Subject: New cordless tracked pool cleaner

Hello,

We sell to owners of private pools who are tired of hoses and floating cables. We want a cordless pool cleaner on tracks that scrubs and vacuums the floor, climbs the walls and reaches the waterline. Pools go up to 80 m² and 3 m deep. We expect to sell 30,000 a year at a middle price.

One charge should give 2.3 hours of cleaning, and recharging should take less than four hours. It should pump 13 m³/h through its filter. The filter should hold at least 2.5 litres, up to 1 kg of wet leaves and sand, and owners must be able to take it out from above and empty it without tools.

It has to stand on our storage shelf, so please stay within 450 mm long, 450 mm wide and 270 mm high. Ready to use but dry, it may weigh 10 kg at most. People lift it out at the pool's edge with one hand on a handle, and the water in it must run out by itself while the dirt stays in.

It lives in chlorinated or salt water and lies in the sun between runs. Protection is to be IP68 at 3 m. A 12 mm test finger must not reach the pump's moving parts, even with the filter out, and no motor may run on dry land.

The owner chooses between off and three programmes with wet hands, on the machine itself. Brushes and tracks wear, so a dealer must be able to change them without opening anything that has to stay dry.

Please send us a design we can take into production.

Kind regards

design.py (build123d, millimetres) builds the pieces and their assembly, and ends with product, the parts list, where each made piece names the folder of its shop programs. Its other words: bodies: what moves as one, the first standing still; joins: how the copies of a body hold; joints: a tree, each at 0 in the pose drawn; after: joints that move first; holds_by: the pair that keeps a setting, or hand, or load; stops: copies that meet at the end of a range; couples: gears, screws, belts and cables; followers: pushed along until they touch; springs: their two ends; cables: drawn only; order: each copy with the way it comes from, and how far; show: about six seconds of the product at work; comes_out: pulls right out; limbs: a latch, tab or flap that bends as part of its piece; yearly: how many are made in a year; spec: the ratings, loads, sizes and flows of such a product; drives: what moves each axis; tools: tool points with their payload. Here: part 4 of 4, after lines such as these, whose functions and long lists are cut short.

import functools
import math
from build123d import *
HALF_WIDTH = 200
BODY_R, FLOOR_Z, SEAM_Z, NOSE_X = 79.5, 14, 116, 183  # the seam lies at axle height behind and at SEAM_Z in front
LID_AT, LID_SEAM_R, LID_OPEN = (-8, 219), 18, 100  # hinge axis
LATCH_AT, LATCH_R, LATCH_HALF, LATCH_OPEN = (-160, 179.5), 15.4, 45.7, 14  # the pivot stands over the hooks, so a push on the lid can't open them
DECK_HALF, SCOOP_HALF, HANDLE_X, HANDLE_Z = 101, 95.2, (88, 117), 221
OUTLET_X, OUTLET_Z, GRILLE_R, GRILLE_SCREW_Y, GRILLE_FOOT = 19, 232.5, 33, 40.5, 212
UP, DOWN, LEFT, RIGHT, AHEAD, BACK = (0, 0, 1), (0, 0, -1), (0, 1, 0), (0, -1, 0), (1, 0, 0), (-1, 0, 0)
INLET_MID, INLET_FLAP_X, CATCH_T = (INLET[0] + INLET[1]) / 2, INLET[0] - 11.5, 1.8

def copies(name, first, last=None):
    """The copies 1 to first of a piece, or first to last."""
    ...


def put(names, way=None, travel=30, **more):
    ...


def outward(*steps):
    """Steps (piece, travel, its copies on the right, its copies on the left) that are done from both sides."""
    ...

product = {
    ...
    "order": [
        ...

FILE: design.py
        {"group": "basket", "steps": [
            put("Basket-1"), put("Top mesh-1", DOWN, 160), put(copies("Long mesh", 2), DOWN, 160), put(copies("End mesh", 2), DOWN, 160), put("@door", DOWN, 35), *outward(("Door pin", 20, [1], [2]))]},
        put("Chassis-1"), put(copies("Drain flap", 2), BACK), put(copies("Flap strip", 2), BACK), put(copies("Flap screw", 6), BACK),
        put("Gear bush-3", LEFT, 15), put("Gear bush-4", RIGHT, 15), put("@brush", DOWN, 120), put(copies("Support screw", 2), UP, 60), put(copies("Ballast", 2), UP, 150),
        put(copies("Side float", 2), UP, 140), put("@motor box", UP, 150), put(copies("Foot screw", 4), DOWN),
        put(copies("Float", 2), UP, 60), put("@basket", UP, 140),
        put(["Lead plug-1", "Charge coupling-1"], UP), put("@top", UP, 140),  # both hang on the top's leads, and are screwed on with the top held over the chassis
        *outward(("Shell screw", 40, [1, 2, 3, 4], [5, 6, 7, 8]), ("Gear bush", 60, [1], [2]), ("Pinion", 70, [1, 3], [2, 4]), ("Pinion screw", 70, [1, 3], [2, 4]),
                 ("Intermediate gear", 60, [1], [2]), ("Stud washer", 50, [1], [2]), ("Stud screw", 50, [1], [2])),
        *(put(f"@wheel {k}", RIGHT if k % 2 else LEFT, 60) for k in range(1, 5)),
        *outward(("Axle cap", 50, [1, 3], [2, 4]), ("Axle screw", 60, [1, 3], [2, 4]), ("Track", 50, [1], [2]), ("Side plate", 50, [1], [2]), ("Plate screw", 60, [1, 2], [3, 4]),
                 ("Screw cover", 20, [1, 2], [3, 4]), ("Wheel cover", 35, [1, 3], [2, 4])),
    ],
    "show": [
        {"move": {"knob": 90}, "seconds": 0.6},
        {"light": True, "seconds": 0.2},
        {"move": {"right wheel": 240, "left wheel": 240, "impeller": 3600, "inlet flap": 45}, "seconds": 2, "steady": True},
        {"move": {"right wheel": 360, "left wheel": 120, "impeller": 5400}, "seconds": 1, "steady": True},
        {"move": {"knob": 0, "inlet flap": 0, "latch": LATCH_OPEN}, "seconds": 0.5},
        {"move": {"lid": LID_OPEN}, "seconds": 1},
        {"move": {"basket": 150}, "seconds": 1},
    ],
    "spec": {
        "size": [None, 2 * HALF_WIDTH, None],
        "grams": 9000,
        "volts": 18.25, "watts": 41, "ip": 68, "run_hours": 2.3,
        "loads": [{"on": "Cowl-1", "newtons": 200, "way": list(UP), "at": [HANDLE_X[0] + 12, 0, HANDLE_Z + 7]},  # lifted out with 11 l of water still in it
                  {"in": "Box tub-1", "bar": 0.5}],  # the leak test draws this much vacuum through the relief valve's hole; in use 0.3 bar press from outside
        "flows": [{"of": "water", "bar": 0.03, "in": [INLET_MID, 0, FLOOR_Z + 5], "out": [OUTLET_X, 18, GRILLE_FOOT + 8], "open": {"inlet flap": 60}}],
    },
}
